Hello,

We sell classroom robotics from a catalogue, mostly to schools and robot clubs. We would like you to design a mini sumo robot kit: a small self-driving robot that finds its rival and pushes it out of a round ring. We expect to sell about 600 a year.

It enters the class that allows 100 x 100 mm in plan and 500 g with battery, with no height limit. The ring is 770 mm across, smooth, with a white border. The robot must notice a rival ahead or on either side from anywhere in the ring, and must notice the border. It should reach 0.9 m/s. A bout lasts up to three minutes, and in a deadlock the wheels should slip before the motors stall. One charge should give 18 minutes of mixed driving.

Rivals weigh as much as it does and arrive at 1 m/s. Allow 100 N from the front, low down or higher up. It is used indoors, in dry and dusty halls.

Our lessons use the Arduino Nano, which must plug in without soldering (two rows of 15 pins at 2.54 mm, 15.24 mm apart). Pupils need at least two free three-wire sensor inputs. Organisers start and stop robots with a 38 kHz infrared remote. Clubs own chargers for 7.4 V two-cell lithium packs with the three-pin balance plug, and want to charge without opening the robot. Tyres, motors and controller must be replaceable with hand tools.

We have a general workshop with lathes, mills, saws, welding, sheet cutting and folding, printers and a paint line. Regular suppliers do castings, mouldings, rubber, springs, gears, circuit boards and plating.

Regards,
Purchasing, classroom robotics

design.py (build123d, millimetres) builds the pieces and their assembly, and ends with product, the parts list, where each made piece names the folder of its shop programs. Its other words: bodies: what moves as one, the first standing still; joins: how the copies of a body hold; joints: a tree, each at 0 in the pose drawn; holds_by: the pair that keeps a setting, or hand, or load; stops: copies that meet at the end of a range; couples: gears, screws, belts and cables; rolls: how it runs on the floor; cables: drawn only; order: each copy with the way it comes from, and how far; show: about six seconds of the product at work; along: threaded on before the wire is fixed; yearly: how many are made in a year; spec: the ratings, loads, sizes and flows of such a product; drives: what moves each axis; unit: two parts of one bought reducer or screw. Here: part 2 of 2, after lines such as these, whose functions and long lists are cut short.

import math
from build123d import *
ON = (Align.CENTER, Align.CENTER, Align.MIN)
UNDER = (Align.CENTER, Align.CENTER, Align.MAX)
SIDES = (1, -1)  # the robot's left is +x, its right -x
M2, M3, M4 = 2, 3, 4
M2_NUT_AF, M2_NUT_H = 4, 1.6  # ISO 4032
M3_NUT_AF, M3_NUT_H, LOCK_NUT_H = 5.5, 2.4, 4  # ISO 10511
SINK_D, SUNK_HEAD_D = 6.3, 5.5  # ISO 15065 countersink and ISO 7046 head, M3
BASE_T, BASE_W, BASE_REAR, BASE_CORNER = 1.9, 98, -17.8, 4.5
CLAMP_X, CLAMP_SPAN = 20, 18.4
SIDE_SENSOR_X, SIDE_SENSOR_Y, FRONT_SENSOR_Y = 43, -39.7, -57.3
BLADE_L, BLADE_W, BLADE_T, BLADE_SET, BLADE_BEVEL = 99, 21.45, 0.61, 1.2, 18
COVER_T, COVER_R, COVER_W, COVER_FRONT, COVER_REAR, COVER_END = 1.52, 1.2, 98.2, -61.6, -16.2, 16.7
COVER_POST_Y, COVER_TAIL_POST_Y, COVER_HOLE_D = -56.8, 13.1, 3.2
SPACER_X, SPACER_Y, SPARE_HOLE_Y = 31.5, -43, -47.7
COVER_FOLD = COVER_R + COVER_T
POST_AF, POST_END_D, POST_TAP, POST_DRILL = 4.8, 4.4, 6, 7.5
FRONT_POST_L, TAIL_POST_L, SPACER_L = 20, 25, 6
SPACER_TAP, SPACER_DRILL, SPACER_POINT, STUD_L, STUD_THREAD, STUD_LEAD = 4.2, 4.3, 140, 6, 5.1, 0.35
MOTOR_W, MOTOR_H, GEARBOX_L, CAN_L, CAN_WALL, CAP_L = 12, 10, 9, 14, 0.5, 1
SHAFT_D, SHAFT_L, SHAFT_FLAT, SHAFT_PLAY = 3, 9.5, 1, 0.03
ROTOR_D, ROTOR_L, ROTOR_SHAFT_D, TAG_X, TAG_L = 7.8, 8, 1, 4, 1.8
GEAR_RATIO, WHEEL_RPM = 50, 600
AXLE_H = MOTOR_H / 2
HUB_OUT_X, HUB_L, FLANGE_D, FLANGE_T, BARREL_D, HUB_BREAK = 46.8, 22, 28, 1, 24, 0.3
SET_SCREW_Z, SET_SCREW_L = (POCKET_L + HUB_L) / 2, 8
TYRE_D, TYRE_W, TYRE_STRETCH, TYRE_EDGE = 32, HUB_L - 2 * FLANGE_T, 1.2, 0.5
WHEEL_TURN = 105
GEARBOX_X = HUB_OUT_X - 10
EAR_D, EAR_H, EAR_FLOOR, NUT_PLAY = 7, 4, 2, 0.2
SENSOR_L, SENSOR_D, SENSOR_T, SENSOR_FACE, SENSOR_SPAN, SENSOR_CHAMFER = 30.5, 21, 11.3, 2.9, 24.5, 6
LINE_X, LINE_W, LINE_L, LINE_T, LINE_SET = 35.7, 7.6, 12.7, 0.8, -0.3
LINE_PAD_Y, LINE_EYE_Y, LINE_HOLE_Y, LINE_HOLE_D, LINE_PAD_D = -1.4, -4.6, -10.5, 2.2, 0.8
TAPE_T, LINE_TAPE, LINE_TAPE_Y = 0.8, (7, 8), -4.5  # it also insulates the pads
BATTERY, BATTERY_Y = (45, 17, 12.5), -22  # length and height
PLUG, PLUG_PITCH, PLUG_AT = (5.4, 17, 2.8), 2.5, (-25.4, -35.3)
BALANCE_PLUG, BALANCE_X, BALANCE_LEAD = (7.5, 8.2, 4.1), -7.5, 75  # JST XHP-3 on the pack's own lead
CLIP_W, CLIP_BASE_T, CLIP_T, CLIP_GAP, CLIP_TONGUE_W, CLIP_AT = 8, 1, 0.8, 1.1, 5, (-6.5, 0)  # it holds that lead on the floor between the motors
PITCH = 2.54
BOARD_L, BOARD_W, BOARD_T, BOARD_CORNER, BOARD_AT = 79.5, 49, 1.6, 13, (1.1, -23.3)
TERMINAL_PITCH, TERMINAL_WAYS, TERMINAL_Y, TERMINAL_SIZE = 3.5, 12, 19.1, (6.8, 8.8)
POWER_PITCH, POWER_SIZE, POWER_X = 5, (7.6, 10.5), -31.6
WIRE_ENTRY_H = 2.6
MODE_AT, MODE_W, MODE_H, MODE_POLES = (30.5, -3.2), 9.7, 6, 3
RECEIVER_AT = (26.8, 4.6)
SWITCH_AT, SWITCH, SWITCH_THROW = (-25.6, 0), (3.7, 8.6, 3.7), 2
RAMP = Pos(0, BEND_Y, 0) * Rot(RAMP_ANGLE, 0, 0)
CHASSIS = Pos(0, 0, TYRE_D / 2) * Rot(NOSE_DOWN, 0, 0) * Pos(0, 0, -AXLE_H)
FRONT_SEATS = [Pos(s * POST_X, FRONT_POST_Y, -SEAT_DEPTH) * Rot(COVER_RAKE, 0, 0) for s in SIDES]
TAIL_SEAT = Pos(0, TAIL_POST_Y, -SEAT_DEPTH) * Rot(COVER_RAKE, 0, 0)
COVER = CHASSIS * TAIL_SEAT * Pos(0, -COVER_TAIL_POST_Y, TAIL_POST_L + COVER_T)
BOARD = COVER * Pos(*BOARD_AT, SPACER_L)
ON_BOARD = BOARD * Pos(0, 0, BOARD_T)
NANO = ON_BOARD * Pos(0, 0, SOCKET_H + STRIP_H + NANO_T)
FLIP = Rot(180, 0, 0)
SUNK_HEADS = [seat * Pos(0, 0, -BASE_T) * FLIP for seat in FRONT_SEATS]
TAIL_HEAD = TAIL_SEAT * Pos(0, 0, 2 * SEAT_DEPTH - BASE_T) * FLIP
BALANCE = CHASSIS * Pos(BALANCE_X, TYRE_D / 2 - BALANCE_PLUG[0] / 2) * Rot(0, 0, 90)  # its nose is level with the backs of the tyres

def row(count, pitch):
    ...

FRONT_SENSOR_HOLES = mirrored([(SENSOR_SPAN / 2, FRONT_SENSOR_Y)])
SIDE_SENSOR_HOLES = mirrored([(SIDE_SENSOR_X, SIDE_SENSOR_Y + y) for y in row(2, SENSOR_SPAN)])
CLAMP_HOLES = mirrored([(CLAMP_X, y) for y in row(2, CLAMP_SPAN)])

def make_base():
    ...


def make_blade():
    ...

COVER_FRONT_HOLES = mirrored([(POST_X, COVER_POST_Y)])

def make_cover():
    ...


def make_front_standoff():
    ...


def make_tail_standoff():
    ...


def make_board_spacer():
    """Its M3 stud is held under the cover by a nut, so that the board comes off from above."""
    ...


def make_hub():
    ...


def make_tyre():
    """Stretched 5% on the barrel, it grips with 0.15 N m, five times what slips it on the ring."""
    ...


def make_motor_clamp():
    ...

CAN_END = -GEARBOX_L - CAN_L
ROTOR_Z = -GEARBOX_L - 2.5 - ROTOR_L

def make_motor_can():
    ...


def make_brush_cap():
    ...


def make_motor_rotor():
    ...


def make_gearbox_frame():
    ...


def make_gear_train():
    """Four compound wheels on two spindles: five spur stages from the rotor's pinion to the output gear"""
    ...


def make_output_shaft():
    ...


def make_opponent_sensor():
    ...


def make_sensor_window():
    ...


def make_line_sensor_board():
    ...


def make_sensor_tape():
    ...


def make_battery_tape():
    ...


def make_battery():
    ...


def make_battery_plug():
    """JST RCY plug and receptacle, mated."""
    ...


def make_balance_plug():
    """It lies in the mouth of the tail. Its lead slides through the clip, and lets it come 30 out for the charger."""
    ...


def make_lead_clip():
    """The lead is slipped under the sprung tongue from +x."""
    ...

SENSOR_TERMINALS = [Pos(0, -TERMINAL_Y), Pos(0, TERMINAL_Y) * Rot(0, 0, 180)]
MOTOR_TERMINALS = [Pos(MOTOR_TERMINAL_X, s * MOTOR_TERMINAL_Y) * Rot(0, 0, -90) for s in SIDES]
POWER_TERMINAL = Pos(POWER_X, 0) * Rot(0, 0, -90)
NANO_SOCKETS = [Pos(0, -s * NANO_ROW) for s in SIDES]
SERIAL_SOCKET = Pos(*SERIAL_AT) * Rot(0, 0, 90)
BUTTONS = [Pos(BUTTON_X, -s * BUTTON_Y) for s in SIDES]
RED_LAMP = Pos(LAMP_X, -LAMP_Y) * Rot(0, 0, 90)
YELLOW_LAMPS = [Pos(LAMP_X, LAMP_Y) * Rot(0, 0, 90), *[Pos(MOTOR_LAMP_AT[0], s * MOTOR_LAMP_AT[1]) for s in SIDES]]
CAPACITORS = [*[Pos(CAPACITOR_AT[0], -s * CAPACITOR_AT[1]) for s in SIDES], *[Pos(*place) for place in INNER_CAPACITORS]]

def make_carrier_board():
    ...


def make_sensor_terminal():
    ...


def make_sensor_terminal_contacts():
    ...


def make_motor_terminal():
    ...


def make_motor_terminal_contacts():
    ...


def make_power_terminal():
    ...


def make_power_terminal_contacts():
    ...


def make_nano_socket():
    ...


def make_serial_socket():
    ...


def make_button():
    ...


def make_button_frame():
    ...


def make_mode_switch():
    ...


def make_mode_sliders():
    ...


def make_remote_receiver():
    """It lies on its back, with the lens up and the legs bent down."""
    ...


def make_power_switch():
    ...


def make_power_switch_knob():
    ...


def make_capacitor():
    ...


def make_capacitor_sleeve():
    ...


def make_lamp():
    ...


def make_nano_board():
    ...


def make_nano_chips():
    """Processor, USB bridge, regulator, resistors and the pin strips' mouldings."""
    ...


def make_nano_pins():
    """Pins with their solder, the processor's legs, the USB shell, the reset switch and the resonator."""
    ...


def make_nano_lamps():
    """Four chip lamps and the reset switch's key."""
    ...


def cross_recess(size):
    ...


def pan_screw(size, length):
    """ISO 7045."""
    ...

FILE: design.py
def countersunk_screw(length):
    """ISO 7046 M3."""
    recess, tip = cross_recess(M3), 0.12 * M3
    with BuildPart() as screw:
        with BuildSketch(Plane.XZ):
            Polygon((0, 0), (0, -length), (M3 / 2 - tip, -length), (M3 / 2, tip - length), (M3 / 2, (M3 - SINK_D) / 2), (SUNK_HEAD_D / 2, (SUNK_HEAD_D - SINK_D) / 2), (SUNK_HEAD_D / 2, 0), align=None)
        revolve(axis=Axis.Z)
        add(recess, mode=Mode.SUBTRACT)
    return screw.part


def make_set_screw():
    """ISO 4026."""
    with BuildPart() as screw:
        Cylinder(M4 / 2, SET_SCREW_L, align=UNDER)
        chamfer(screw.edges().sort_by(Axis.Z)[0], 0.48)
        with BuildSketch():
            RegularPolygon(1, 6, major_radius=False)
        extrude(amount=-2, mode=Mode.SUBTRACT)
    return screw.part


def hex_nut(size, across, height):
    """ISO 4032."""
    with BuildPart() as nut:
        Cylinder(across / math.sqrt(3) + 0.01, height, align=ON)
        chamfer(nut.edges().filter_by(GeomType.CIRCLE), 0.14 * height)
        with BuildSketch():
            RegularPolygon(across / 2, 6, major_radius=False)
            Circle(size / 2, mode=Mode.SUBTRACT)
        extrude(amount=height, mode=Mode.INTERSECT)
    return nut.part


def make_lock_nut():
    """ISO 10511 M3."""
    body = hex_nut(M3, M3_NUT_AF, M3_NUT_H)
    with BuildPart() as nut:
        Cylinder(2.6, LOCK_NUT_H, align=ON)
        chamfer(nut.edges().sort_by(Axis.Z)[-1], 0.4)
        add(body)
        Hole(M3 / 2)
    return nut.part


# ---------------------------------------------------------------- assembly

SHAFT_OUT = Plane((0, 0, 0), (0, 1, 0), (1, 0, 0)).location
HANDS = (Rot(0, 0, 0), Rot(0, 0, 180))  # left, right
MOTORS = [CHASSIS * hand * Pos(GEARBOX_X, 0, AXLE_H) * SHAFT_OUT for hand in HANDS]
SHAFTS = [Pos(0, 0, TYRE_D / 2) * hand * Pos(GEARBOX_X, 0, 0) * SHAFT_OUT * Rot(0, 0, WHEEL_TURN) for hand in HANDS]
HUBS = [shaft * Pos(0, 0, HUB_OUT_X - HUB_L - GEARBOX_X) for shaft in SHAFTS]
SET_SCREWS = [hub * Pos(SHAFT_FLAT + SET_SCREW_L, 0, SET_SCREW_Z) * Rot(0, 90, 0) for hub in HUBS]
SENSORS = [CHASSIS * Pos(0, FRONT_SENSOR_Y),
           CHASSIS * Pos(SIDE_SENSOR_X, SIDE_SENSOR_Y) * Rot(0, 0, 90),
           CHASSIS * Pos(-SIDE_SENSOR_X, SIDE_SENSOR_Y, SENSOR_T) * Rot(0, 0, -90) * Rot(0, 180, 0)]  # turned over, cable forward
SENSOR_HOLES = FRONT_SENSOR_HOLES + SIDE_SENSOR_HOLES
LINE_SENSORS = [CHASSIS * RAMP * Pos(s * LINE_X, -LINE_SET, -BASE_T - TAPE_T) * Rot(0, 180, 0) for s in SIDES]
SPACERS = [COVER * Pos(s * SPACER_X, SPACER_Y) for s in SIDES]

if __name__ == "__main__":
    base, cover, blade = make_base(), make_cover(), make_blade()
    front_standoff, tail_standoff, board_spacer = make_front_standoff(), make_tail_standoff(), make_board_spacer()
    hub, tyre, motor_clamp, set_screw = make_hub(), make_tyre(), make_motor_clamp(), make_set_screw()
    motor_can, brush_cap, motor_rotor = make_motor_can(), make_brush_cap(), make_motor_rotor()
    gearbox_frame, gear_train, output_shaft = make_gearbox_frame(), make_gear_train(), make_output_shaft()
    opponent_sensor, sensor_window, line_sensor_board = make_opponent_sensor(), make_sensor_window(), make_line_sensor_board()
    sensor_tape, battery_tape = make_sensor_tape(), make_battery_tape()
    sensor_terminal, sensor_contacts = make_sensor_terminal(), make_sensor_terminal_contacts()
    motor_terminal, motor_contacts = make_motor_terminal(), make_motor_terminal_contacts()
    nano_socket, button, button_frame, lamp = make_nano_socket(), make_button(), make_button_frame(), make_lamp()
    capacitor, capacitor_sleeve = make_capacitor(), make_capacitor_sleeve()
    shell_screw, sunk_screw, sensor_screw = pan_screw(M3, 6), countersunk_screw(6), pan_screw(M3, 20)
    board_screw, clamp_screw = pan_screw(M3, 5), pan_screw(M2, 6)
    nut, clamp_nut = make_lock_nut(), hex_nut(M2, M2_NUT_AF, M2_NUT_H)
    assembly = Compound(children=[
        CHASSIS * base,  # Base-1
        COVER * cover,  # Cover-1
        CHASSIS * RAMP * Pos(0, -BLADE_SET) * blade,  # Blade-1
        *[CHASSIS * seat * front_standoff for seat in FRONT_SEATS],  # Front standoff
        CHASSIS * TAIL_SEAT * tail_standoff,  # Tail standoff-1
        *[COVER * Pos(x, y) * Rot(0, 0, 20) * shell_screw for x, y in [*COVER_FRONT_HOLES, (0, COVER_TAIL_POST_Y)]],  # Shell screw
        CHASSIS * TAIL_HEAD * shell_screw,  # Shell screw-4
        *[CHASSIS * place * Rot(0, 0, 45) * sunk_screw for place in SUNK_HEADS],  # Countersunk screw
        *[place * motor_can for place in MOTORS],  # Motor can
        *[place * brush_cap for place in MOTORS],  # Brush cap
        *[place * motor_rotor for place in MOTORS],  # Motor rotor
        *[place * gearbox_frame for place in MOTORS],  # Gearbox frame
        *[place * gear_train for place in MOTORS],  # Gear train
        *[place * output_shaft for place in SHAFTS],  # Output shaft
        *[CHASSIS * hand * Pos(CLAMP_X, 0) * motor_clamp for hand in HANDS],  # Motor clamp
        *[CHASSIS * Pos(x, y, -BASE_T) * FLIP * clamp_screw for x, y in CLAMP_HOLES],  # Clamp screw
        *[CHASSIS * Pos(x, y, EAR_FLOOR) * clamp_nut for x, y in CLAMP_HOLES],  # Clamp nut
        *[place * hub for place in HUBS],  # Hub
        *[place * Pos(0, 0, FLANGE_T) * tyre for place in HUBS],  # Tyre
        *[place * set_screw for place in SET_SCREWS],  # Set screw
        *[place * opponent_sensor for place in SENSORS],  # Opponent sensor
        *[place * sensor_window for place in SENSORS],  # Sensor window
        *[CHASSIS * Pos(x, y, -BASE_T) * FLIP * sensor_screw for x, y in SENSOR_HOLES],  # Sensor screw
        *[CHASSIS * Pos(x, y, SENSOR_T) * nut for x, y in SENSOR_HOLES],  # Nut
        *[place * Pos(0, LINE_TAPE_Y, -TAPE_T) * sensor_tape for place in LINE_SENSORS],  # Sensor tape
        *[place * line_sensor_board for place in LINE_SENSORS],  # Line sensor board
        CHASSIS * Pos(0, BATTERY_Y) * battery_tape,  # Battery tape-1
        CHASSIS * Pos(0, BATTERY_Y, TAPE_T) * make_battery(),  # Battery-1
        CHASSIS * Pos(*CLIP_AT) * make_lead_clip(),  # Lead clip-1
        BALANCE * make_balance_plug(),  # Balance plug-1
        COVER * Pos(*PLUG_AT) * make_battery_plug(),  # Battery plug-1
        *[place * board_spacer for place in SPACERS],  # Board spacer
        *[place * Pos(0, 0, SPACER_L + BOARD_T) * Rot(0, 0, 10) * board_screw for place in SPACERS],  # Board screw
        *[place * Pos(0, 0, -COVER_T) * FLIP * nut for place in SPACERS],  # Nut
        BOARD * make_carrier_board(),  # Carrier board-1
        *[ON_BOARD * place * sensor_terminal for place in SENSOR_TERMINALS],  # Sensor terminal
        *[ON_BOARD * place * sensor_contacts for place in SENSOR_TERMINALS],  # Sensor terminal contacts
        *[ON_BOARD * place * motor_terminal for place in MOTOR_TERMINALS],  # Motor terminal
        *[ON_BOARD * place * motor_contacts for place in MOTOR_TERMINALS],  # Motor terminal contacts
        ON_BOARD * POWER_TERMINAL * make_power_terminal(),  # Power terminal-1
        ON_BOARD * POWER_TERMINAL * make_power_terminal_contacts(),  # Power terminal contacts-1
        *[ON_BOARD * place * nano_socket for place in NANO_SOCKETS],  # Nano socket
        ON_BOARD * SERIAL_SOCKET * make_serial_socket(),  # Serial socket-1
        *[ON_BOARD * place * button for place in BUTTONS],  # Button
        *[ON_BOARD * place * button_frame for place in BUTTONS],  # Button frame
        ON_BOARD * Pos(*MODE_AT) * make_mode_switch(),  # Mode switch-1
        ON_BOARD * Pos(*MODE_AT) * make_mode_sliders(),  # Mode sliders-1
        ON_BOARD * Pos(*RECEIVER_AT) * make_remote_receiver(),  # Remote receiver-1
        ON_BOARD * Pos(*SWITCH_AT) * make_power_switch(),  # Power switch-1
        ON_BOARD * Pos(*SWITCH_AT) * Pos(0, -SWITCH_THROW / 2) * make_power_switch_knob(),  # Power switch knob-1
        ON_BOARD * RED_LAMP * lamp,  # Red LED-1
        *[ON_BOARD * place * lamp for place in YELLOW_LAMPS],  # Yellow LED
        *[ON_BOARD * place * capacitor for place in CAPACITORS],  # Capacitor
        *[ON_BOARD * place * capacitor_sleeve for place in CAPACITORS],  # Capacitor sleeve
        NANO * make_nano_board(),  # Nano board-1
        NANO * make_nano_chips(),  # Nano chips-1
        NANO * make_nano_pins(),  # Nano pins-1
        NANO * make_nano_lamps(),  # Nano lamps-1
    ])


def at(place, *point):
    return [round(v, 3) for v in (place * Pos(*point)).position]


def way(place, *direction):
    return [round(v, 4) for v in ((place * Pos(*direction)).position - place.position).normalized()]


def copies(name, *numbers):
    return [f"{name}-{n}" for n in numbers]


def put(names, direction, travel=30):
    return {"put": names, "from": direction, "travel": travel}


# ---------------------------------------------------------------- wiring

JACKET_D, CORE_D, RIBBON_D, MOTOR_WIRE_D, BATTERY_WIRE_D = 2.8, 1.2, 1.1, 1.4, 1.7
RIBBON_PITCH, PLUS_CONTACT, MINUS_CONTACT = 1.2, -1, 1  # each contact runs straight through the battery plug
BALANCE_RUN = [(-13, -23.5, 14.5, -20), (-3, -27.5, 14.5, -15), (4, -26.5, 14.5, 45), (4.5, -20.5, 14.5, 125), (-3.5, -14.5, 14.3, 130), (-6.8, -9.5, 9, 100), (-7.2, -7, 3.6, 90),
               *[(-7.2, CLIP_AT[1] + y, CLIP_BASE_T + CLIP_GAP / 2, 90) for y in row(3, CLIP_TONGUE_W / 2)]]  # place in the chassis, and heading
BLACK, BROWN, BLUE, RED, YELLOW, GREEN, ORANGE = "black", "#8a5a44", "#2f86dc", "#e0392e", "#f2c318", "#1f9d78", "#ee7a3c"
JACKET_ENDS = {"front": ((8, -37, -5), (2, -3, 0)), "left": ((9.5, -52.3, -0.7), (-3, 0, 2)), "right": ((-7, -47.5, -4.5), (3, 1, 0))}  # place and heading


def terminal_way(place, ways, k):
    return ON_BOARD * place * Pos(row(ways, TERMINAL_PITCH)[k], -2, WIRE_ENTRY_H), (0, -1, 0)


def port(number, pole):
    """Ports 1 to 4 are in front, 5 to 8 at the rear; the poles are ground, 5 V and signal."""
    side, k = divmod(number - 1, 4)
    return terminal_way(SENSOR_TERMINALS[side], TERMINAL_WAYS, 3 * k + pole)


def motor_way(motor, k):
    return terminal_way(MOTOR_TERMINALS[motor], 2, k)


def sensor_outlet(sensor, lean):
    return SENSORS[sensor] * Pos((SENSOR_CHAMFER - SENSOR_L) / 2, SENSOR_D - SENSOR_FACE - SENSOR_CHAMFER / 2, SENSOR_T / 2), (-lean, 1, 0)


def jacket_end(name):
    place, heading = JACKET_ENDS[name]
    return COVER * Plane(place, Vector(0, 0, 1).cross(Vector(heading)), heading).location, (0, 0, -1)


def core(name, angle):
    return jacket_end(name)[0] * Rot(0, 0, angle) * Pos((JACKET_D - CORE_D) / 2, 0), (0, 0, 1)


def line_pad(sensor, pole):
    return LINE_SENSORS[sensor] * Pos(row(3, PITCH)[pole], LINE_PAD_Y, LINE_T + RIBBON_D / 2), (0, 1, 0)


def motor_tag(motor, s):
    return MOTORS[motor] * Pos(s * TAG_X, 0, CAN_END - CAP_L - TAG_L), (0, 0, -1)


def battery_pole(s):
    return CHASSIS * Pos(-BATTERY[0] / 2, BATTERY_Y + 2, TAPE_T + BATTERY[2] / 2 + s), (-1, 0, 0)


def balance_tap(k):
    return CHASSIS * Pos(2.5 - BATTERY[0] / 2, BATTERY_Y + row(3, RIBBON_PITCH)[k], TAPE_T + BATTERY[2]), (3, 0, 1)


def balance_pole(k):
    return BALANCE * Pos(1.5 - BALANCE_PLUG[0] / 2, row(3, PLUG_PITCH)[k], BALANCE_PLUG[2] / 2), (-1, 0, 0)


def balance_run(k):
    """One of the three cores: a loop of slack on the pack, down its back and through the clip."""
    return [(Pos(x, y, z) * Rot(0, 0, heading) * Pos(0, row(3, RIBBON_PITCH)[k])).position for x, y, z, heading in BALANCE_RUN]


def plug_pole(s, e):
    return COVER * Pos(*PLUG_AT) * Pos(s * PLUG_PITCH / 2, e * (PLUG[1] / 2 - 1.5), PLUG[2] / 2), (0, e, 0)


def inlet_pin(s):
    return BOARD * POWER_TERMINAL * Pos(s * POWER_PITCH / 2, 0.5, -1), (0, 1, 0)


def wire(d, colour, start, finish, *between, frame=COVER):
    """Each end is a place and the way that the wire leaves it; the points between are in the frame's coordinates."""
    points = [start[0].position, *[(frame * Pos(*p)).position for p in between], finish[0].position]
    ways = [Vector(way(start[0], *start[1])), *[(b - a) / (b - a).length ** 2 + (c - b) / (c - b).length ** 2 for a, b, c in zip(points, points[1:], points[2:])],
            -Vector(way(finish[0], *finish[1]))]
    return {"d": d, "finish": f"{colour} rubber", "through": [["chassis", [round(v, 2) for v in p], [round(v, 3) for v in w.normalized()]] for p, w in zip(points, ways)]}


# Rails
#   7.4 V (8.4 V full): battery, 20 AWG leads and JST plug (3 A lasting), pigtail to inlet J5 (red on 2, black on 1), fuse F1 (3 A, 16 V), main switch Q1, reverse guard Q2;
#     1.6 A in a push with both tyres slipping; the bridges cap it at 3.3 A, which a start or a reversal draws for some 30 ms;
#     the rail then sags 0.75 V, and keeps the gate drivers' 5.9 V until the pack is flat at 6.7 V
#   stop: the remote receiver ends a run; the slide switch then cuts the whole rail through Q1; the plug slides out forward from under the board
#   charging: by the balance plug at the tail, on three 26 AWG leads
#   5 V, 0.11 A of the regulator's 0.25 (0.15 A with a Bluetooth module): U3, for the eight ports, the remote receiver, the serial socket and the gate drivers' wake pins; the Nano makes its own 5 V from the 7.4 V rail
# Drives, on 22 AWG: each bridge is four 12 A MOSFETs on a DRV8701 gate driver, which keeps their dead time, limits the motor to 1.6 A (its stall current at 6 V) and brakes it by shorting;
#   a resettable fuse (0.75 A, 16 V) in each motor's lead holds the 0.65 A of a slipping tyre and opens on a jammed wheel; no encoders or fans
#   left motor: driver U1 (Nano D9, D10), Q3 to Q6, shunt R6, fuse F2, rear terminal J3
#   right motor: driver U2 (Nano D5, D6), Q7 to Q10, shunt R7, fuse F3, front terminal J4
# Sensors, each on three cores (ground, 5 V, signal)
#   opponent, 20 mA: right on port 1 (D2), front on port 2 (D4), left on port 4 (D12)
#   line, 20 mA: left on port 5 (A4), right on port 8 (A7)
CABLES = [
    # Opponent sensors
    wire(JACKET_D, BLACK, sensor_outlet(0, 1.5), jacket_end("front"), (-18.7, -34.6, -14.2), (-17.5, -26.4, -7), (-8.1, -22.6, -3.4), (-0.6, -25.1, -3.2)),
    wire(JACKET_D, BLACK, sensor_outlet(1, 0.2), jacket_end("left"), (21, -51.7, -13.6), (17, -52.1, -9.3), (14.1, -52.1, -4.9)),
    wire(JACKET_D, BLACK, sensor_outlet(2, 0.2), jacket_end("right"), (-19.3, -52, -12.7), (-17.3, -51.9, -10.6), (-15.4, -51.2, -8.5)),
    wire(CORE_D, BLUE, core("right", 90), port(1, 0), (1.4, -42.8, -5.6), (8.5, -48.4, -8.3), (3.2, -55.7, -4.7), (-6.8, -52.1, 0), (-12.3, -52.1, 4), (-16.7, -49.5, 8.1)),
    wire(CORE_D, BROWN, core("right", 330), port(1, 1), (2.6, -41.6, -6.9), (8.1, -51.8, -9.6), (-1.9, -54.8, -4.8), (-6.4, -53.5, -0.1), (-9.7, -52.6, 4.4), (-13.2, -49.4, 8.5)),
    wire(CORE_D, BLACK, core("right", 210), port(1, 2), (3.3, -45, -8.2), (8.1, -48.8, -6.6), (5.5, -53.5, -1.6), (-4, -52.1, 0.5), (-6.8, -51.5, 1.3), (-10.7, -49.8, 6.7)),
    wire(CORE_D, BLUE, core("front", 210), port(2, 0), (9.1, -43.8, -5.1), (6.2, -49.6, -3.3), (1.4, -52.2, 0), (-3.4, -52.2, 4.7), (-6.6, -49.1, 8.5)),
    wire(CORE_D, BROWN, core("front", 330), port(2, 1), (11.2, -44.6, -5), (8.4, -50.6, -2.5), (3.9, -53.2, 0.4), (-1, -53.3, 4.3), (-3.6, -49.2, 8.5)),
    wire(CORE_D, BLACK, core("front", 90), port(2, 2), (10.1, -43.3, -4.3), (8.4, -48.7, -3.4), (4.2, -51.7, 0), (1.3, -51.7, 4.6), (-0.3, -48.9, 8.4)),
    wire(CORE_D, BLUE, core("left", 210), port(4, 0), (6.5, -51.8, 3.5), (8, -51.1, 7.4), (11.8, -48.5, 9.6)),
    wire(CORE_D, BROWN, core("left", 330), port(4, 1), (6.4, -53.2, 3.3), (8.2, -52.3, 7.8), (14.8, -48.8, 9.8)),
    wire(CORE_D, BLACK, core("left", 90), port(4, 2), (7.9, -52.5, 4), (10, -52.6, 8), (17.6, -50.5, 9.7)),
    # Line sensors
    wire(RIBBON_D, GREEN, line_pad(0, 0), port(5, 0), (38.6, -56.3, -22.7), (38.7, -55.4, -13.4), (37.8, -52.2, -6.9), (31.3, -27.2, -7), (21.7, -8.3, -7.4), (16.8, 1.8, -5), (15.1, 5.6, 0), (17.7, 4.6, 7.2)),
    wire(RIBBON_D, YELLOW, line_pad(0, 1), port(5, 1), (35.5, -56.9, -23.4), (33, -53.5, -9.4), (37.2, -50.1, -6.5), (30.1, -27, -7.9), (20.5, -9, -6.9), (15.6, 1.4, -5.1), (13.8, 5.6, 0), (15.3, 4.3, 7.2)),
    wire(RIBBON_D, ORANGE, line_pad(0, 2), port(5, 2), (32.2, -56.5, -23.1), (33.3, -55.1, -11.4), (37.3, -50.3, -7.8), (28.7, -28, -7.6), (19.5, -9.8, -7.5), (14.5, 1, -5.7), (12.6, 5.6, 0), (12.9, 4.1, 6.9)),
    wire(RIBBON_D, BLACK, line_pad(1, 0), port(8, 0), (-32.6, -56.4, -22.8), (-32.5, -55.2, -13.1), (-31.3, -53, -9), (-27.8, -28.2, -8.7), (-18.9, -8.2, -6.6), (-14.2, 1.9, -5.2), (-12.6, 5.6, 0), (-11.6, 4.2, 6.7)),
    wire(RIBBON_D, BROWN, line_pad(1, 1), port(8, 1), (-34.7, -56.3, -22.7), (-34, -55.3, -13.6), (-35.3, -51.4, -7), (-30.2, -27.1, -8.1), (-20.1, -8.7, -7.4), (-15.6, 1.5, -5.5), (-13.8, 5.6, 0), (-14.1, 4.1, 7)),
    wire(RIBBON_D, RED, line_pad(1, 2), port(8, 2), (-37.4, -56.4, -22.8), (-36.6, -55.5, -12.8), (-36.7, -51.5, -6.4), (-31, -26.8, -7), (-21.6, -8.6, -7.9), (-16.8, 2, -5.3), (-15.1, 5.6, 0), (-16.5, 4.2, 7)),
    # Motors
    wire(MOTOR_WIRE_D, BLACK, motor_tag(0, 1), motor_way(0, 0), (4.8, 5.9, -17), (2.9, 7.1, -8.1), (-1, 7, 0), (-13.7, 3.3, 4), (-29.7, 0.8, 1), (-40.7, -1.9, 1.3), (-42.5, -6, 5.2), (-39, -8.8, 8.9)),
    wire(MOTOR_WIRE_D, YELLOW, motor_tag(0, -1), motor_way(0, 1), (5.1, -1.3, -17.3), (3.3, 3.4, -7.5), (0.2, 5.3, 0), (-13.4, 1.9, 4.8), (-29, -2.4, 1.2), (-40.8, -5.9, 0.9), (-42.5, -10, 5), (-38, -12.6, 9.2)),
    wire(MOTOR_WIRE_D, BLACK, motor_tag(1, 1), motor_way(1, 0), (-4.3, -1.4, -17), (-2.4, 2.5, -8.1), (-7, 4.4, 0), (-18.7, -2.5, 2.1), (-31.3, -10.4, 1.9), (-40, -18.6, 4.4), (-41.3, -27, 6.8), (-38.4, -32, 8.7)),
    wire(MOTOR_WIRE_D, YELLOW, motor_tag(1, -1), motor_way(1, 1), (-4.2, 5.7, -16.9), (-3.1, 6.6, -7.7), (-8, 6, 0), (-19.3, -0.7, 2.4), (-32.3, -8.6, 3.4), (-41.5, -18, 6), (-41.5, -28, 8.6), (-38.6, -34.9, 9.6)),
    # Battery, and the pigtail under the board
    wire(BATTERY_WIRE_D, RED, battery_pole(1), plug_pole(PLUS_CONTACT, 1), (-31, -22.1, -11.7), (-34.4, -31.3, -9), (-35.6, -33.6, -7.5), (-39.9, -35.7, -1.9), (-41, -30.7, 3.3), (-35.5, -22.6, 3.6), (-29, -22.2, 1.6)),
    wire(BATTERY_WIRE_D, BLACK, battery_pole(-1), plug_pole(MINUS_CONTACT, 1), (-32.6, -20.6, -12.3), (-35.4, -23.6, -10.6), (-38.8, -32.2, -6.6), (-41.8, -33, -2.3), (-43, -27.9, 3.3), (-37.5, -20.6, 3.6), (-28.5, -19.6, 1.3)),
    wire(BATTERY_WIRE_D, RED, plug_pole(PLUS_CONTACT, -1), inlet_pin(1), (-24.7, -47.1, 1.1), (-20.1, -49.1, 1.1), (-13.4, -46, 1.3), (-12.8, -33.7, 1.2), (-21.8, -25.6, 3.3)),
    wire(BATTERY_WIRE_D, BLACK, plug_pole(MINUS_CONTACT, -1), inlet_pin(-1), (-23.3, -46.2, 2.3), (-19.4, -49.3, 3.6), (-9.7, -46.4, 4.1), (-11, -31, 1.4), (-20.1, -22.6, 2.7)),
    # Balance lead
    *[wire(RIBBON_D, colour, balance_tap(k), balance_pole(k), *balance_run(k), frame=CHASSIS) for k, colour in enumerate((BLACK, BLUE, RED))],
]

UP, DOWN, TOP_UP, TOP_DOWN = way(CHASSIS, 0, 0, 1), way(CHASSIS, 0, 0, -1), way(COVER, 0, 0, 1), way(COVER, 0, 0, -1)
RAMP_UP, RAMP_DOWN = way(CHASSIS * RAMP, 0, 0, 1), way(CHASSIS * RAMP, 0, 0, -1)
DRIVES = (("left", 1, 1), ("right", 2, -1))
GEARMOTOR = f"N20 DC motor 6 V with spur gearbox {GEAR_RATIO}:1, {WHEEL_RPM} rpm, stall 1.6 A"
GEARMOTOR_PARTS = ("Motor can", "Brush cap", "Motor rotor", "Gearbox frame", "Gear train", "Output shaft")
SENSOR = "diffuse infrared proximity sensor 5 V 20 mA, 800 mm, with 3-core cable"
MODULE = "Arduino Nano v3 module, ATmega328P, 7 to 12 V"
TERMINAL_12, TERMINAL_2, TERMINAL_POWER = "screw terminal block 12-way 3.5 mm 10 A", "screw terminal block 2-way 3.5 mm 10 A", "screw terminal block 2-way 5 mm 15 A"
TACTILE, DIP, SLIDE = "tactile switch 6 x 6 x 5, 12 V 50 mA", "DIP switch 3-pole 24 V 25 mA", "slide switch SS12D00 with detent, 50 V 0.5 A"
ELECTROLYTIC = "radial electrolytic capacitor 100 uF 25 V, 6.3 x 7"
SOLDERED = [*copies("Sensor terminal contacts", 1, 2), *copies("Motor terminal contacts", 1, 2), "Power terminal contacts-1", *copies("Nano socket", 1, 2), "Serial socket-1",
            *copies("Button frame", 1, 2), "Mode switch-1", "Remote receiver-1", "Power switch-1", "Red LED-1", *copies("Yellow LED", 1, 2, 3), *copies("Capacitor", 1, 2, 3, 4)]

product = {
    "name": "Robot",
    "yearly": 600,
    "pieces": {
        "Base": {"folder": "base", "material": "steel DC01", "finish": "black paint"},
        "Cover": {"folder": "cover", "material": "steel DC01", "finish": "black paint"},
        "Blade": {"folder": "blade", "material": "spring steel", "finish": "#5c5f64 steel"},
        **{name: {"bought": f"brass hexagon standoff M3 x {length}, female-female", "material": "brass", "finish": "brass", "grams": grams,
                  "threads": [{"male": False, "d": M3, "pitch": 0.5, "from": [0, 0, end], "to": [0, 0, abs(end - POST_TAP)]} for end in (0, length)]}
           for name, length, grams in (("Front standoff", FRONT_POST_L, 2.6), ("Tail standoff", TAIL_POST_L, 3.4))},
        "Board spacer": {"bought": f"brass hexagon standoff M3 x {SPACER_L} + {STUD_L}, male-female", "material": "brass", "finish": "brass", "grams": 1.1,
                         "threads": [{"male": False, "d": M3, "pitch": 0.5, "from": [0, 0, SPACER_L], "to": [0, 0, SPACER_L - SPACER_TAP]},
                                     {"male": True, "d": M3, "pitch": 0.5, "from": [0, 0, -STUD_L], "to": [0, 0, STUD_THREAD - STUD_L]}]},
        "Hub": {"folder": "hub", "material": "aluminium 6061-T6", "finish": "aluminium"},
        "Tyre": {"folder": "tyre", "material": "silicone", "finish": "#b01e3a rubber"},
        "Motor clamp": {"folder": "motor_clamp", "material": "ABS", "finish": "white plastic"},
        "Carrier board": {"folder": "carrier_board", "material": "FR4", "finish": "#d0222c plastic"},
        "Line sensor board": {"folder": "line_sensor_board", "material": "FR4", "finish": "#d0222c plastic"},
        "Sensor tape": {"bought": "double-sided foam tape pad 7 x 8 x 0.8", "material": "foam", "finish": "black rubber"},
        "Battery tape": {"bought": "double-sided foam tape pad 45 x 17 x 0.8", "material": "foam", "finish": "white rubber"},
        "Motor can": {"bought": GEARMOTOR, "material": "steel", "finish": "zinc steel", "grams": 3.8},
        "Brush cap": {"bought": GEARMOTOR, "material": "PA6", "finish": "black plastic", "grams": 0.3},
        "Motor rotor": {"bought": GEARMOTOR, "material": "steel", "finish": "copper", "grams": 2.3},
        "Gearbox frame": {"bought": GEARMOTOR, "material": "brass", "finish": "brass", "grams": 2.2},
        "Gear train": {"bought": GEARMOTOR, "material": "steel", "finish": "steel", "grams": 0.6},
        "Output shaft": {"bought": GEARMOTOR, "material": "steel", "finish": "steel", "grams": 0.8},
        "Opponent sensor": {"bought": SENSOR, "material": "PBT-GF30", "finish": "black plastic", "grams": 16},
        "Sensor window": {"bought": SENSOR, "material": "acrylic", "finish": "clear", "grams": 0.2},
        "Battery": {"bought": "LiPo battery 2S 7.4 V 0.3 Ah 35C, with protection board and thermistor", "finish": "#e4e6ea plastic", "grams": 20},  # board and thermistor lie inside its wrap
        "Balance plug": {"bought": f"JST XHP-3 plug, 3-pole, keyed, on a {BALANCE_LEAD} mm lead", "material": "PA6", "finish": "white plastic", "grams": 0.3},
        "Lead clip": {"bought": f"self-adhesive nylon cable clip {CLIP_W} x {CLIP_W}", "material": "PA6", "finish": "black plastic", "grams": 0.1},
        "Battery plug": {"bought": "JST RCY plug and receptacle, 2-pole, keyed", "material": "PA6", "finish": "red plastic", "grams": 0.6},
        "Sensor terminal": {"bought": TERMINAL_12, "material": "PA6", "finish": "#6fcf8e plastic", "grams": 2},
        "Sensor terminal contacts": {"bought": TERMINAL_12, "material": "brass", "finish": "nickel", "grams": 5.4},
        "Motor terminal": {"bought": TERMINAL_2, "material": "PA6", "finish": "#6fcf8e plastic", "grams": 0.35},
        "Motor terminal contacts": {"bought": TERMINAL_2, "material": "brass", "finish": "nickel", "grams": 0.9},
        "Power terminal": {"bought": TERMINAL_POWER, "material": "PA6", "finish": "#5aa672 plastic", "grams": 0.6},
        "Power terminal contacts": {"bought": TERMINAL_POWER, "material": "brass", "finish": "nickel", "grams": 1.9},
        "Nano socket": {"bought": "pin socket 1 x 15, 2.54 mm, 3 A", "finish": "black plastic", "grams": 1.3},
        "Serial socket": {"bought": "pin socket 1 x 4, 2.54 mm, 3 A", "finish": "black plastic", "grams": 0.35},
        "Button": {"bought": TACTILE, "finish": "black plastic", "grams": 0.2},
        "Button frame": {"bought": TACTILE, "material": "brass", "finish": "nickel", "grams": 0.1},
        "Mode switch": {"bought": DIP, "finish": "#f0485a plastic", "grams": 0.7},
        "Mode sliders": {"bought": DIP, "finish": "white plastic", "grams": 0.05},
        "Remote receiver": {"bought": "infrared remote receiver TSOP34838, 38 kHz, 5 V", "finish": "black plastic", "grams": 0.4},
        "Power switch": {"bought": SLIDE, "material": "steel", "finish": "nickel", "grams": 0.3},
        "Power switch knob": {"bought": SLIDE, "finish": "black plastic", "grams": 0.05},
        "Red LED": {"bought": "red 3 mm LED, 2 V 20 mA", "finish": "#f02a22 plastic", "grams": 0.1},
        "Yellow LED": {"bought": "yellow 3 mm LED, 2 V 20 mA", "finish": "#f0cf1a plastic", "grams": 0.1},
        "Capacitor": {"bought": ELECTROLYTIC, "finish": "aluminium", "grams": 0.35},
        "Capacitor sleeve": {"bought": ELECTROLYTIC, "material": "PVC", "finish": "#26242e plastic", "grams": 0.03},
        "Nano board": {"bought": MODULE, "material": "FR4", "finish": "#1f5c99 plastic", "grams": 2.6},
        "Nano chips": {"bought": MODULE, "finish": "black plastic", "grams": 1.4},
        "Nano pins": {"bought": MODULE, "material": "brass", "finish": "nickel", "grams": 2.6},
        "Nano lamps": {"bought": MODULE, "finish": "#f2eedc plastic", "grams": 0.05},
        # The M3 screws in standoffs and spacers and the set screws go in with medium thread lock; the M2 screws have a nylon patch, as thread lock cracks ABS
        "Shell screw": {"bought": "ISO7045 M3x6", "finish": "zinc steel"},
        "Countersunk screw": {"bought": "countersunk cross-recess screw ISO 7046 M3 x 6", "material": "steel", "finish": "zinc steel", "grams": 0.4,
                              "threads": [{"male": True, "d": M3, "pitch": 0.5, "from": [0, 0, (M3 - SINK_D) / 2], "to": [0, 0, -6]}]},
        "Sensor screw": {"bought": "ISO7045 M3x20", "finish": "zinc steel"},
        "Board screw": {"bought": "ISO7045 M3x5", "finish": "zinc steel"},
        "Clamp screw": {"bought": "ISO7045 M2x6", "finish": "nickel"},
        "Set screw": {"bought": f"ISO4026 M4x{SET_SCREW_L}"},
        "Nut": {"bought": "ISO10511 M3", "finish": "zinc steel"},
        "Clamp nut": {"bought": "ISO4032 M2", "finish": "zinc steel"},
    },
    "bodies": {
        "chassis": ["Base-1"],
        **{f"{side} wheel": [f"{name}-{n}" for name in ("Output shaft", "Hub", "Tyre", "Set screw")] for side, n, _ in DRIVES},
        **{f"{side} rotor": [f"Motor rotor-{n}"] for side, n, _ in DRIVES},
        "switch knob": ["Power switch knob-1"],
    },
    "joins": [
        ["Blade-1", "Base-1", "glue"],  # toughened epoxy on bare steel: the blade's unoiled face and the ramp's lands under it are sanded bright and degreased
        *[[f"Tyre-{n}", f"Hub-{n}", "press"] for n in (1, 2)],  # stretched over a flange and on to the barrel, and rolled back to reach the set screw
        *[[f"Sensor tape-{n}", other, "glue"] for n in (1, 2) for other in ("Base-1", f"Line sensor board-{n}")],  # the pads are self-adhesive and peel off
        *[["Battery tape-1", other, "glue"] for other in ("Base-1", "Battery-1")],
        ["Lead clip-1", "Base-1", "glue"],
        ["Battery plug-1", "Cover-1", "rests"],  # kept in place by its stiff leads
        ["Balance plug-1", "Base-1", "rests"],  # the clip holds its lead close behind it
        *[[part, "Carrier board-1", "solder"] for part in SOLDERED],
        *[["Nano pins-1", socket, "press"] for socket in copies("Nano socket", 1, 2)],  # plugged into sprung contacts, and pulled out by hand
    ],
    "joints": [
        *[{"name": f"{side} {part}", "type": "hinge", "on": "chassis", "moves": f"{side} {part}", "at": [s * x, 0, TYRE_D / 2], "axis": [1, 0, 0]}
          for side, _, s in DRIVES for part, x in (("wheel", GEARBOX_X), ("rotor", GEARBOX_X + ROTOR_Z))],
        {"name": "power switch", "type": "slide", "on": "chassis", "moves": "switch knob", "at": at(ON_BOARD, *SWITCH_AT, SWITCH[2]), "axis": way(ON_BOARD, 0, 1, 0),
         "range": [0, SWITCH_THROW], "holds_by": ["Power switch-1", "Power switch knob-1"]},
    ],
    "stops": [{"joint": "power switch", "at": end, "between": ["Power switch knob-1", "Power switch-1"]} for end in (0, SWITCH_THROW)],
    # Rotor and output shaft do not touch: the five spur stages of the gear train lie between them
    "couples": [{"follows": f"{side} rotor", "drive": f"{side} wheel", "ratio": -GEAR_RATIO, "between": [f"Motor rotor-{n}", f"Output shaft-{n}"], "unit": True} for side, n, _ in DRIVES],
    # Peak is the stall at 6 V, which the bridges' 1.6 A allows; rated is for a bout of three minutes. A tyre slips at about 0.03 N m
    "drives": [{"joint": f"{side} wheel", "by": [f"Motor can-{n}", f"Motor rotor-{n}"], "rated": 0.025, "peak": 0.085, "speed": WHEEL_RPM * 6} for side, n, _ in DRIVES],
    "rolls": {"along": [0, -1, 0], "wheels": [[f"{side} wheel", f"Tyre-{n}"] for side, n, _ in DRIVES]},  # the blade's edge slides on the ring as the third support
    "cables": CABLES,
    "order": [
        {"put": ["Base-1"]},
        *[put([f"{part}-{n}" for part in GEARMOTOR_PARTS], UP) for n in (1, 2)],
        put(copies("Motor clamp", 1, 2), UP),
        put(copies("Clamp nut", 1, 2, 3, 4), UP),
        put(copies("Clamp screw", 1, 2, 3, 4), DOWN),  # 0.05 N m
        put(["Lead clip-1"], UP),
        *[step for _, n, s in DRIVES for step in (put([f"Hub-{n}"], [s, 0, 0]), put([f"Set screw-{n}"], way(SET_SCREWS[n - 1], 0, 0, 1)), put([f"Tyre-{n}"], [s, 0, 0]))],
        *[put([f"Opponent sensor-{n}", f"Sensor window-{n}"], UP) for n in (1, 2, 3)],
        put(copies("Sensor screw", *range(1, 7)), DOWN),
        put(copies("Nut", *range(1, 7)), UP),
        put([*copies("Front standoff", 1, 2), "Tail standoff-1"], TOP_UP),
        put([*copies("Countersunk screw", 1, 2), "Shell screw-4"], TOP_DOWN),
        put(copies("Sensor tape", 1, 2), RAMP_DOWN),
        put(copies("Line sensor board", 1, 2), RAMP_DOWN),
        # The blade is bonded on a flat plate, between cheeks that centre it: the robot stands on its tyres, with a 0.45 feeler strip under the ramp's lip,
        # and the blade is slid down until its whole edge lies on the plate, and clamped until the epoxy has cured
        put(["Blade-1"], RAMP_UP),
        put(["Battery tape-1"], UP),
        put(["Battery-1"], UP),
        put(["Balance plug-1"], UP),  # it comes on the battery's own lead, which is slipped into the clip
        {"group": "controller", "steps": [
            {"put": ["Carrier board-1"]},
            put(["Remote receiver-1", "Red LED-1", *copies("Yellow LED", 1, 2, 3)], TOP_UP),
            *[put([f"Button-{n}", f"Button frame-{n}"], TOP_UP) for n in (1, 2)],
            *[put([f"Capacitor-{n}", f"Capacitor sleeve-{n}"], TOP_UP) for n in (1, 2, 3, 4)],
            put(["Mode switch-1", "Mode sliders-1"], TOP_UP),
            put(["Power switch-1", "Power switch knob-1"], TOP_UP),
            put([*copies("Nano socket", 1, 2), "Serial socket-1"], TOP_UP),
            *[put([f"{kind} terminal-{n}", f"{kind} terminal contacts-{n}"], TOP_UP) for kind, n in (("Sensor", 1), ("Sensor", 2), ("Motor", 1), ("Motor", 2), ("Power", 1))],
        ]},
        {"group": "top", "steps": [
            {"put": ["Cover-1"]},
            put(copies("Board spacer", 1, 2), TOP_UP),
            put(copies("Nut", 7, 8), TOP_DOWN),
        ]},
        put(["@top"], TOP_UP, 50),  # the leads are drawn up through its slots first, and wired to the terminals last
        put(copies("Shell screw", 1, 2, 3), TOP_UP),
        put(["@controller"], TOP_UP),
        put(copies("Board screw", 1, 2), TOP_UP),
        put(["Nano board-1", "Nano chips-1", "Nano pins-1", "Nano lamps-1"], TOP_UP),
        put(["Battery plug-1"], way(COVER, 0, -1, 0)),  # its halves come on the battery's leads and on the board's pigtail, are mated in front of the board and tucked under it
    ],
    "show": [
        {"move": {"power switch": SWITCH_THROW}, "seconds": 0.6},
        {"light": True, "seconds": 0.5},
        {"move": {"left wheel": 200, "right wheel": -200}, "seconds": 1},
        {"move": {"left wheel": 0, "right wheel": 0}, "seconds": 1},
        {"move": {"roll": 200}, "seconds": 1.5},
        {"move": {"roll": 0}, "seconds": 1.5},
    ],
    "spec": {"grams": 455, "size": [99, 98, None], "volts": 7.4, "watts": 4, "run_hours": 0.3,
             "loads": [{"on": "Blade-1", "newtons": 100, "way": [0, 1, 0]},  # a rival's charge at 1 m/s, stopped in 5 ms
                       {"on": "Cover-1", "newtons": 100, "way": [0, 1, 0], "at": at(COVER, 0, COVER_FRONT, -COVER_FOLD - 3)}]},
}
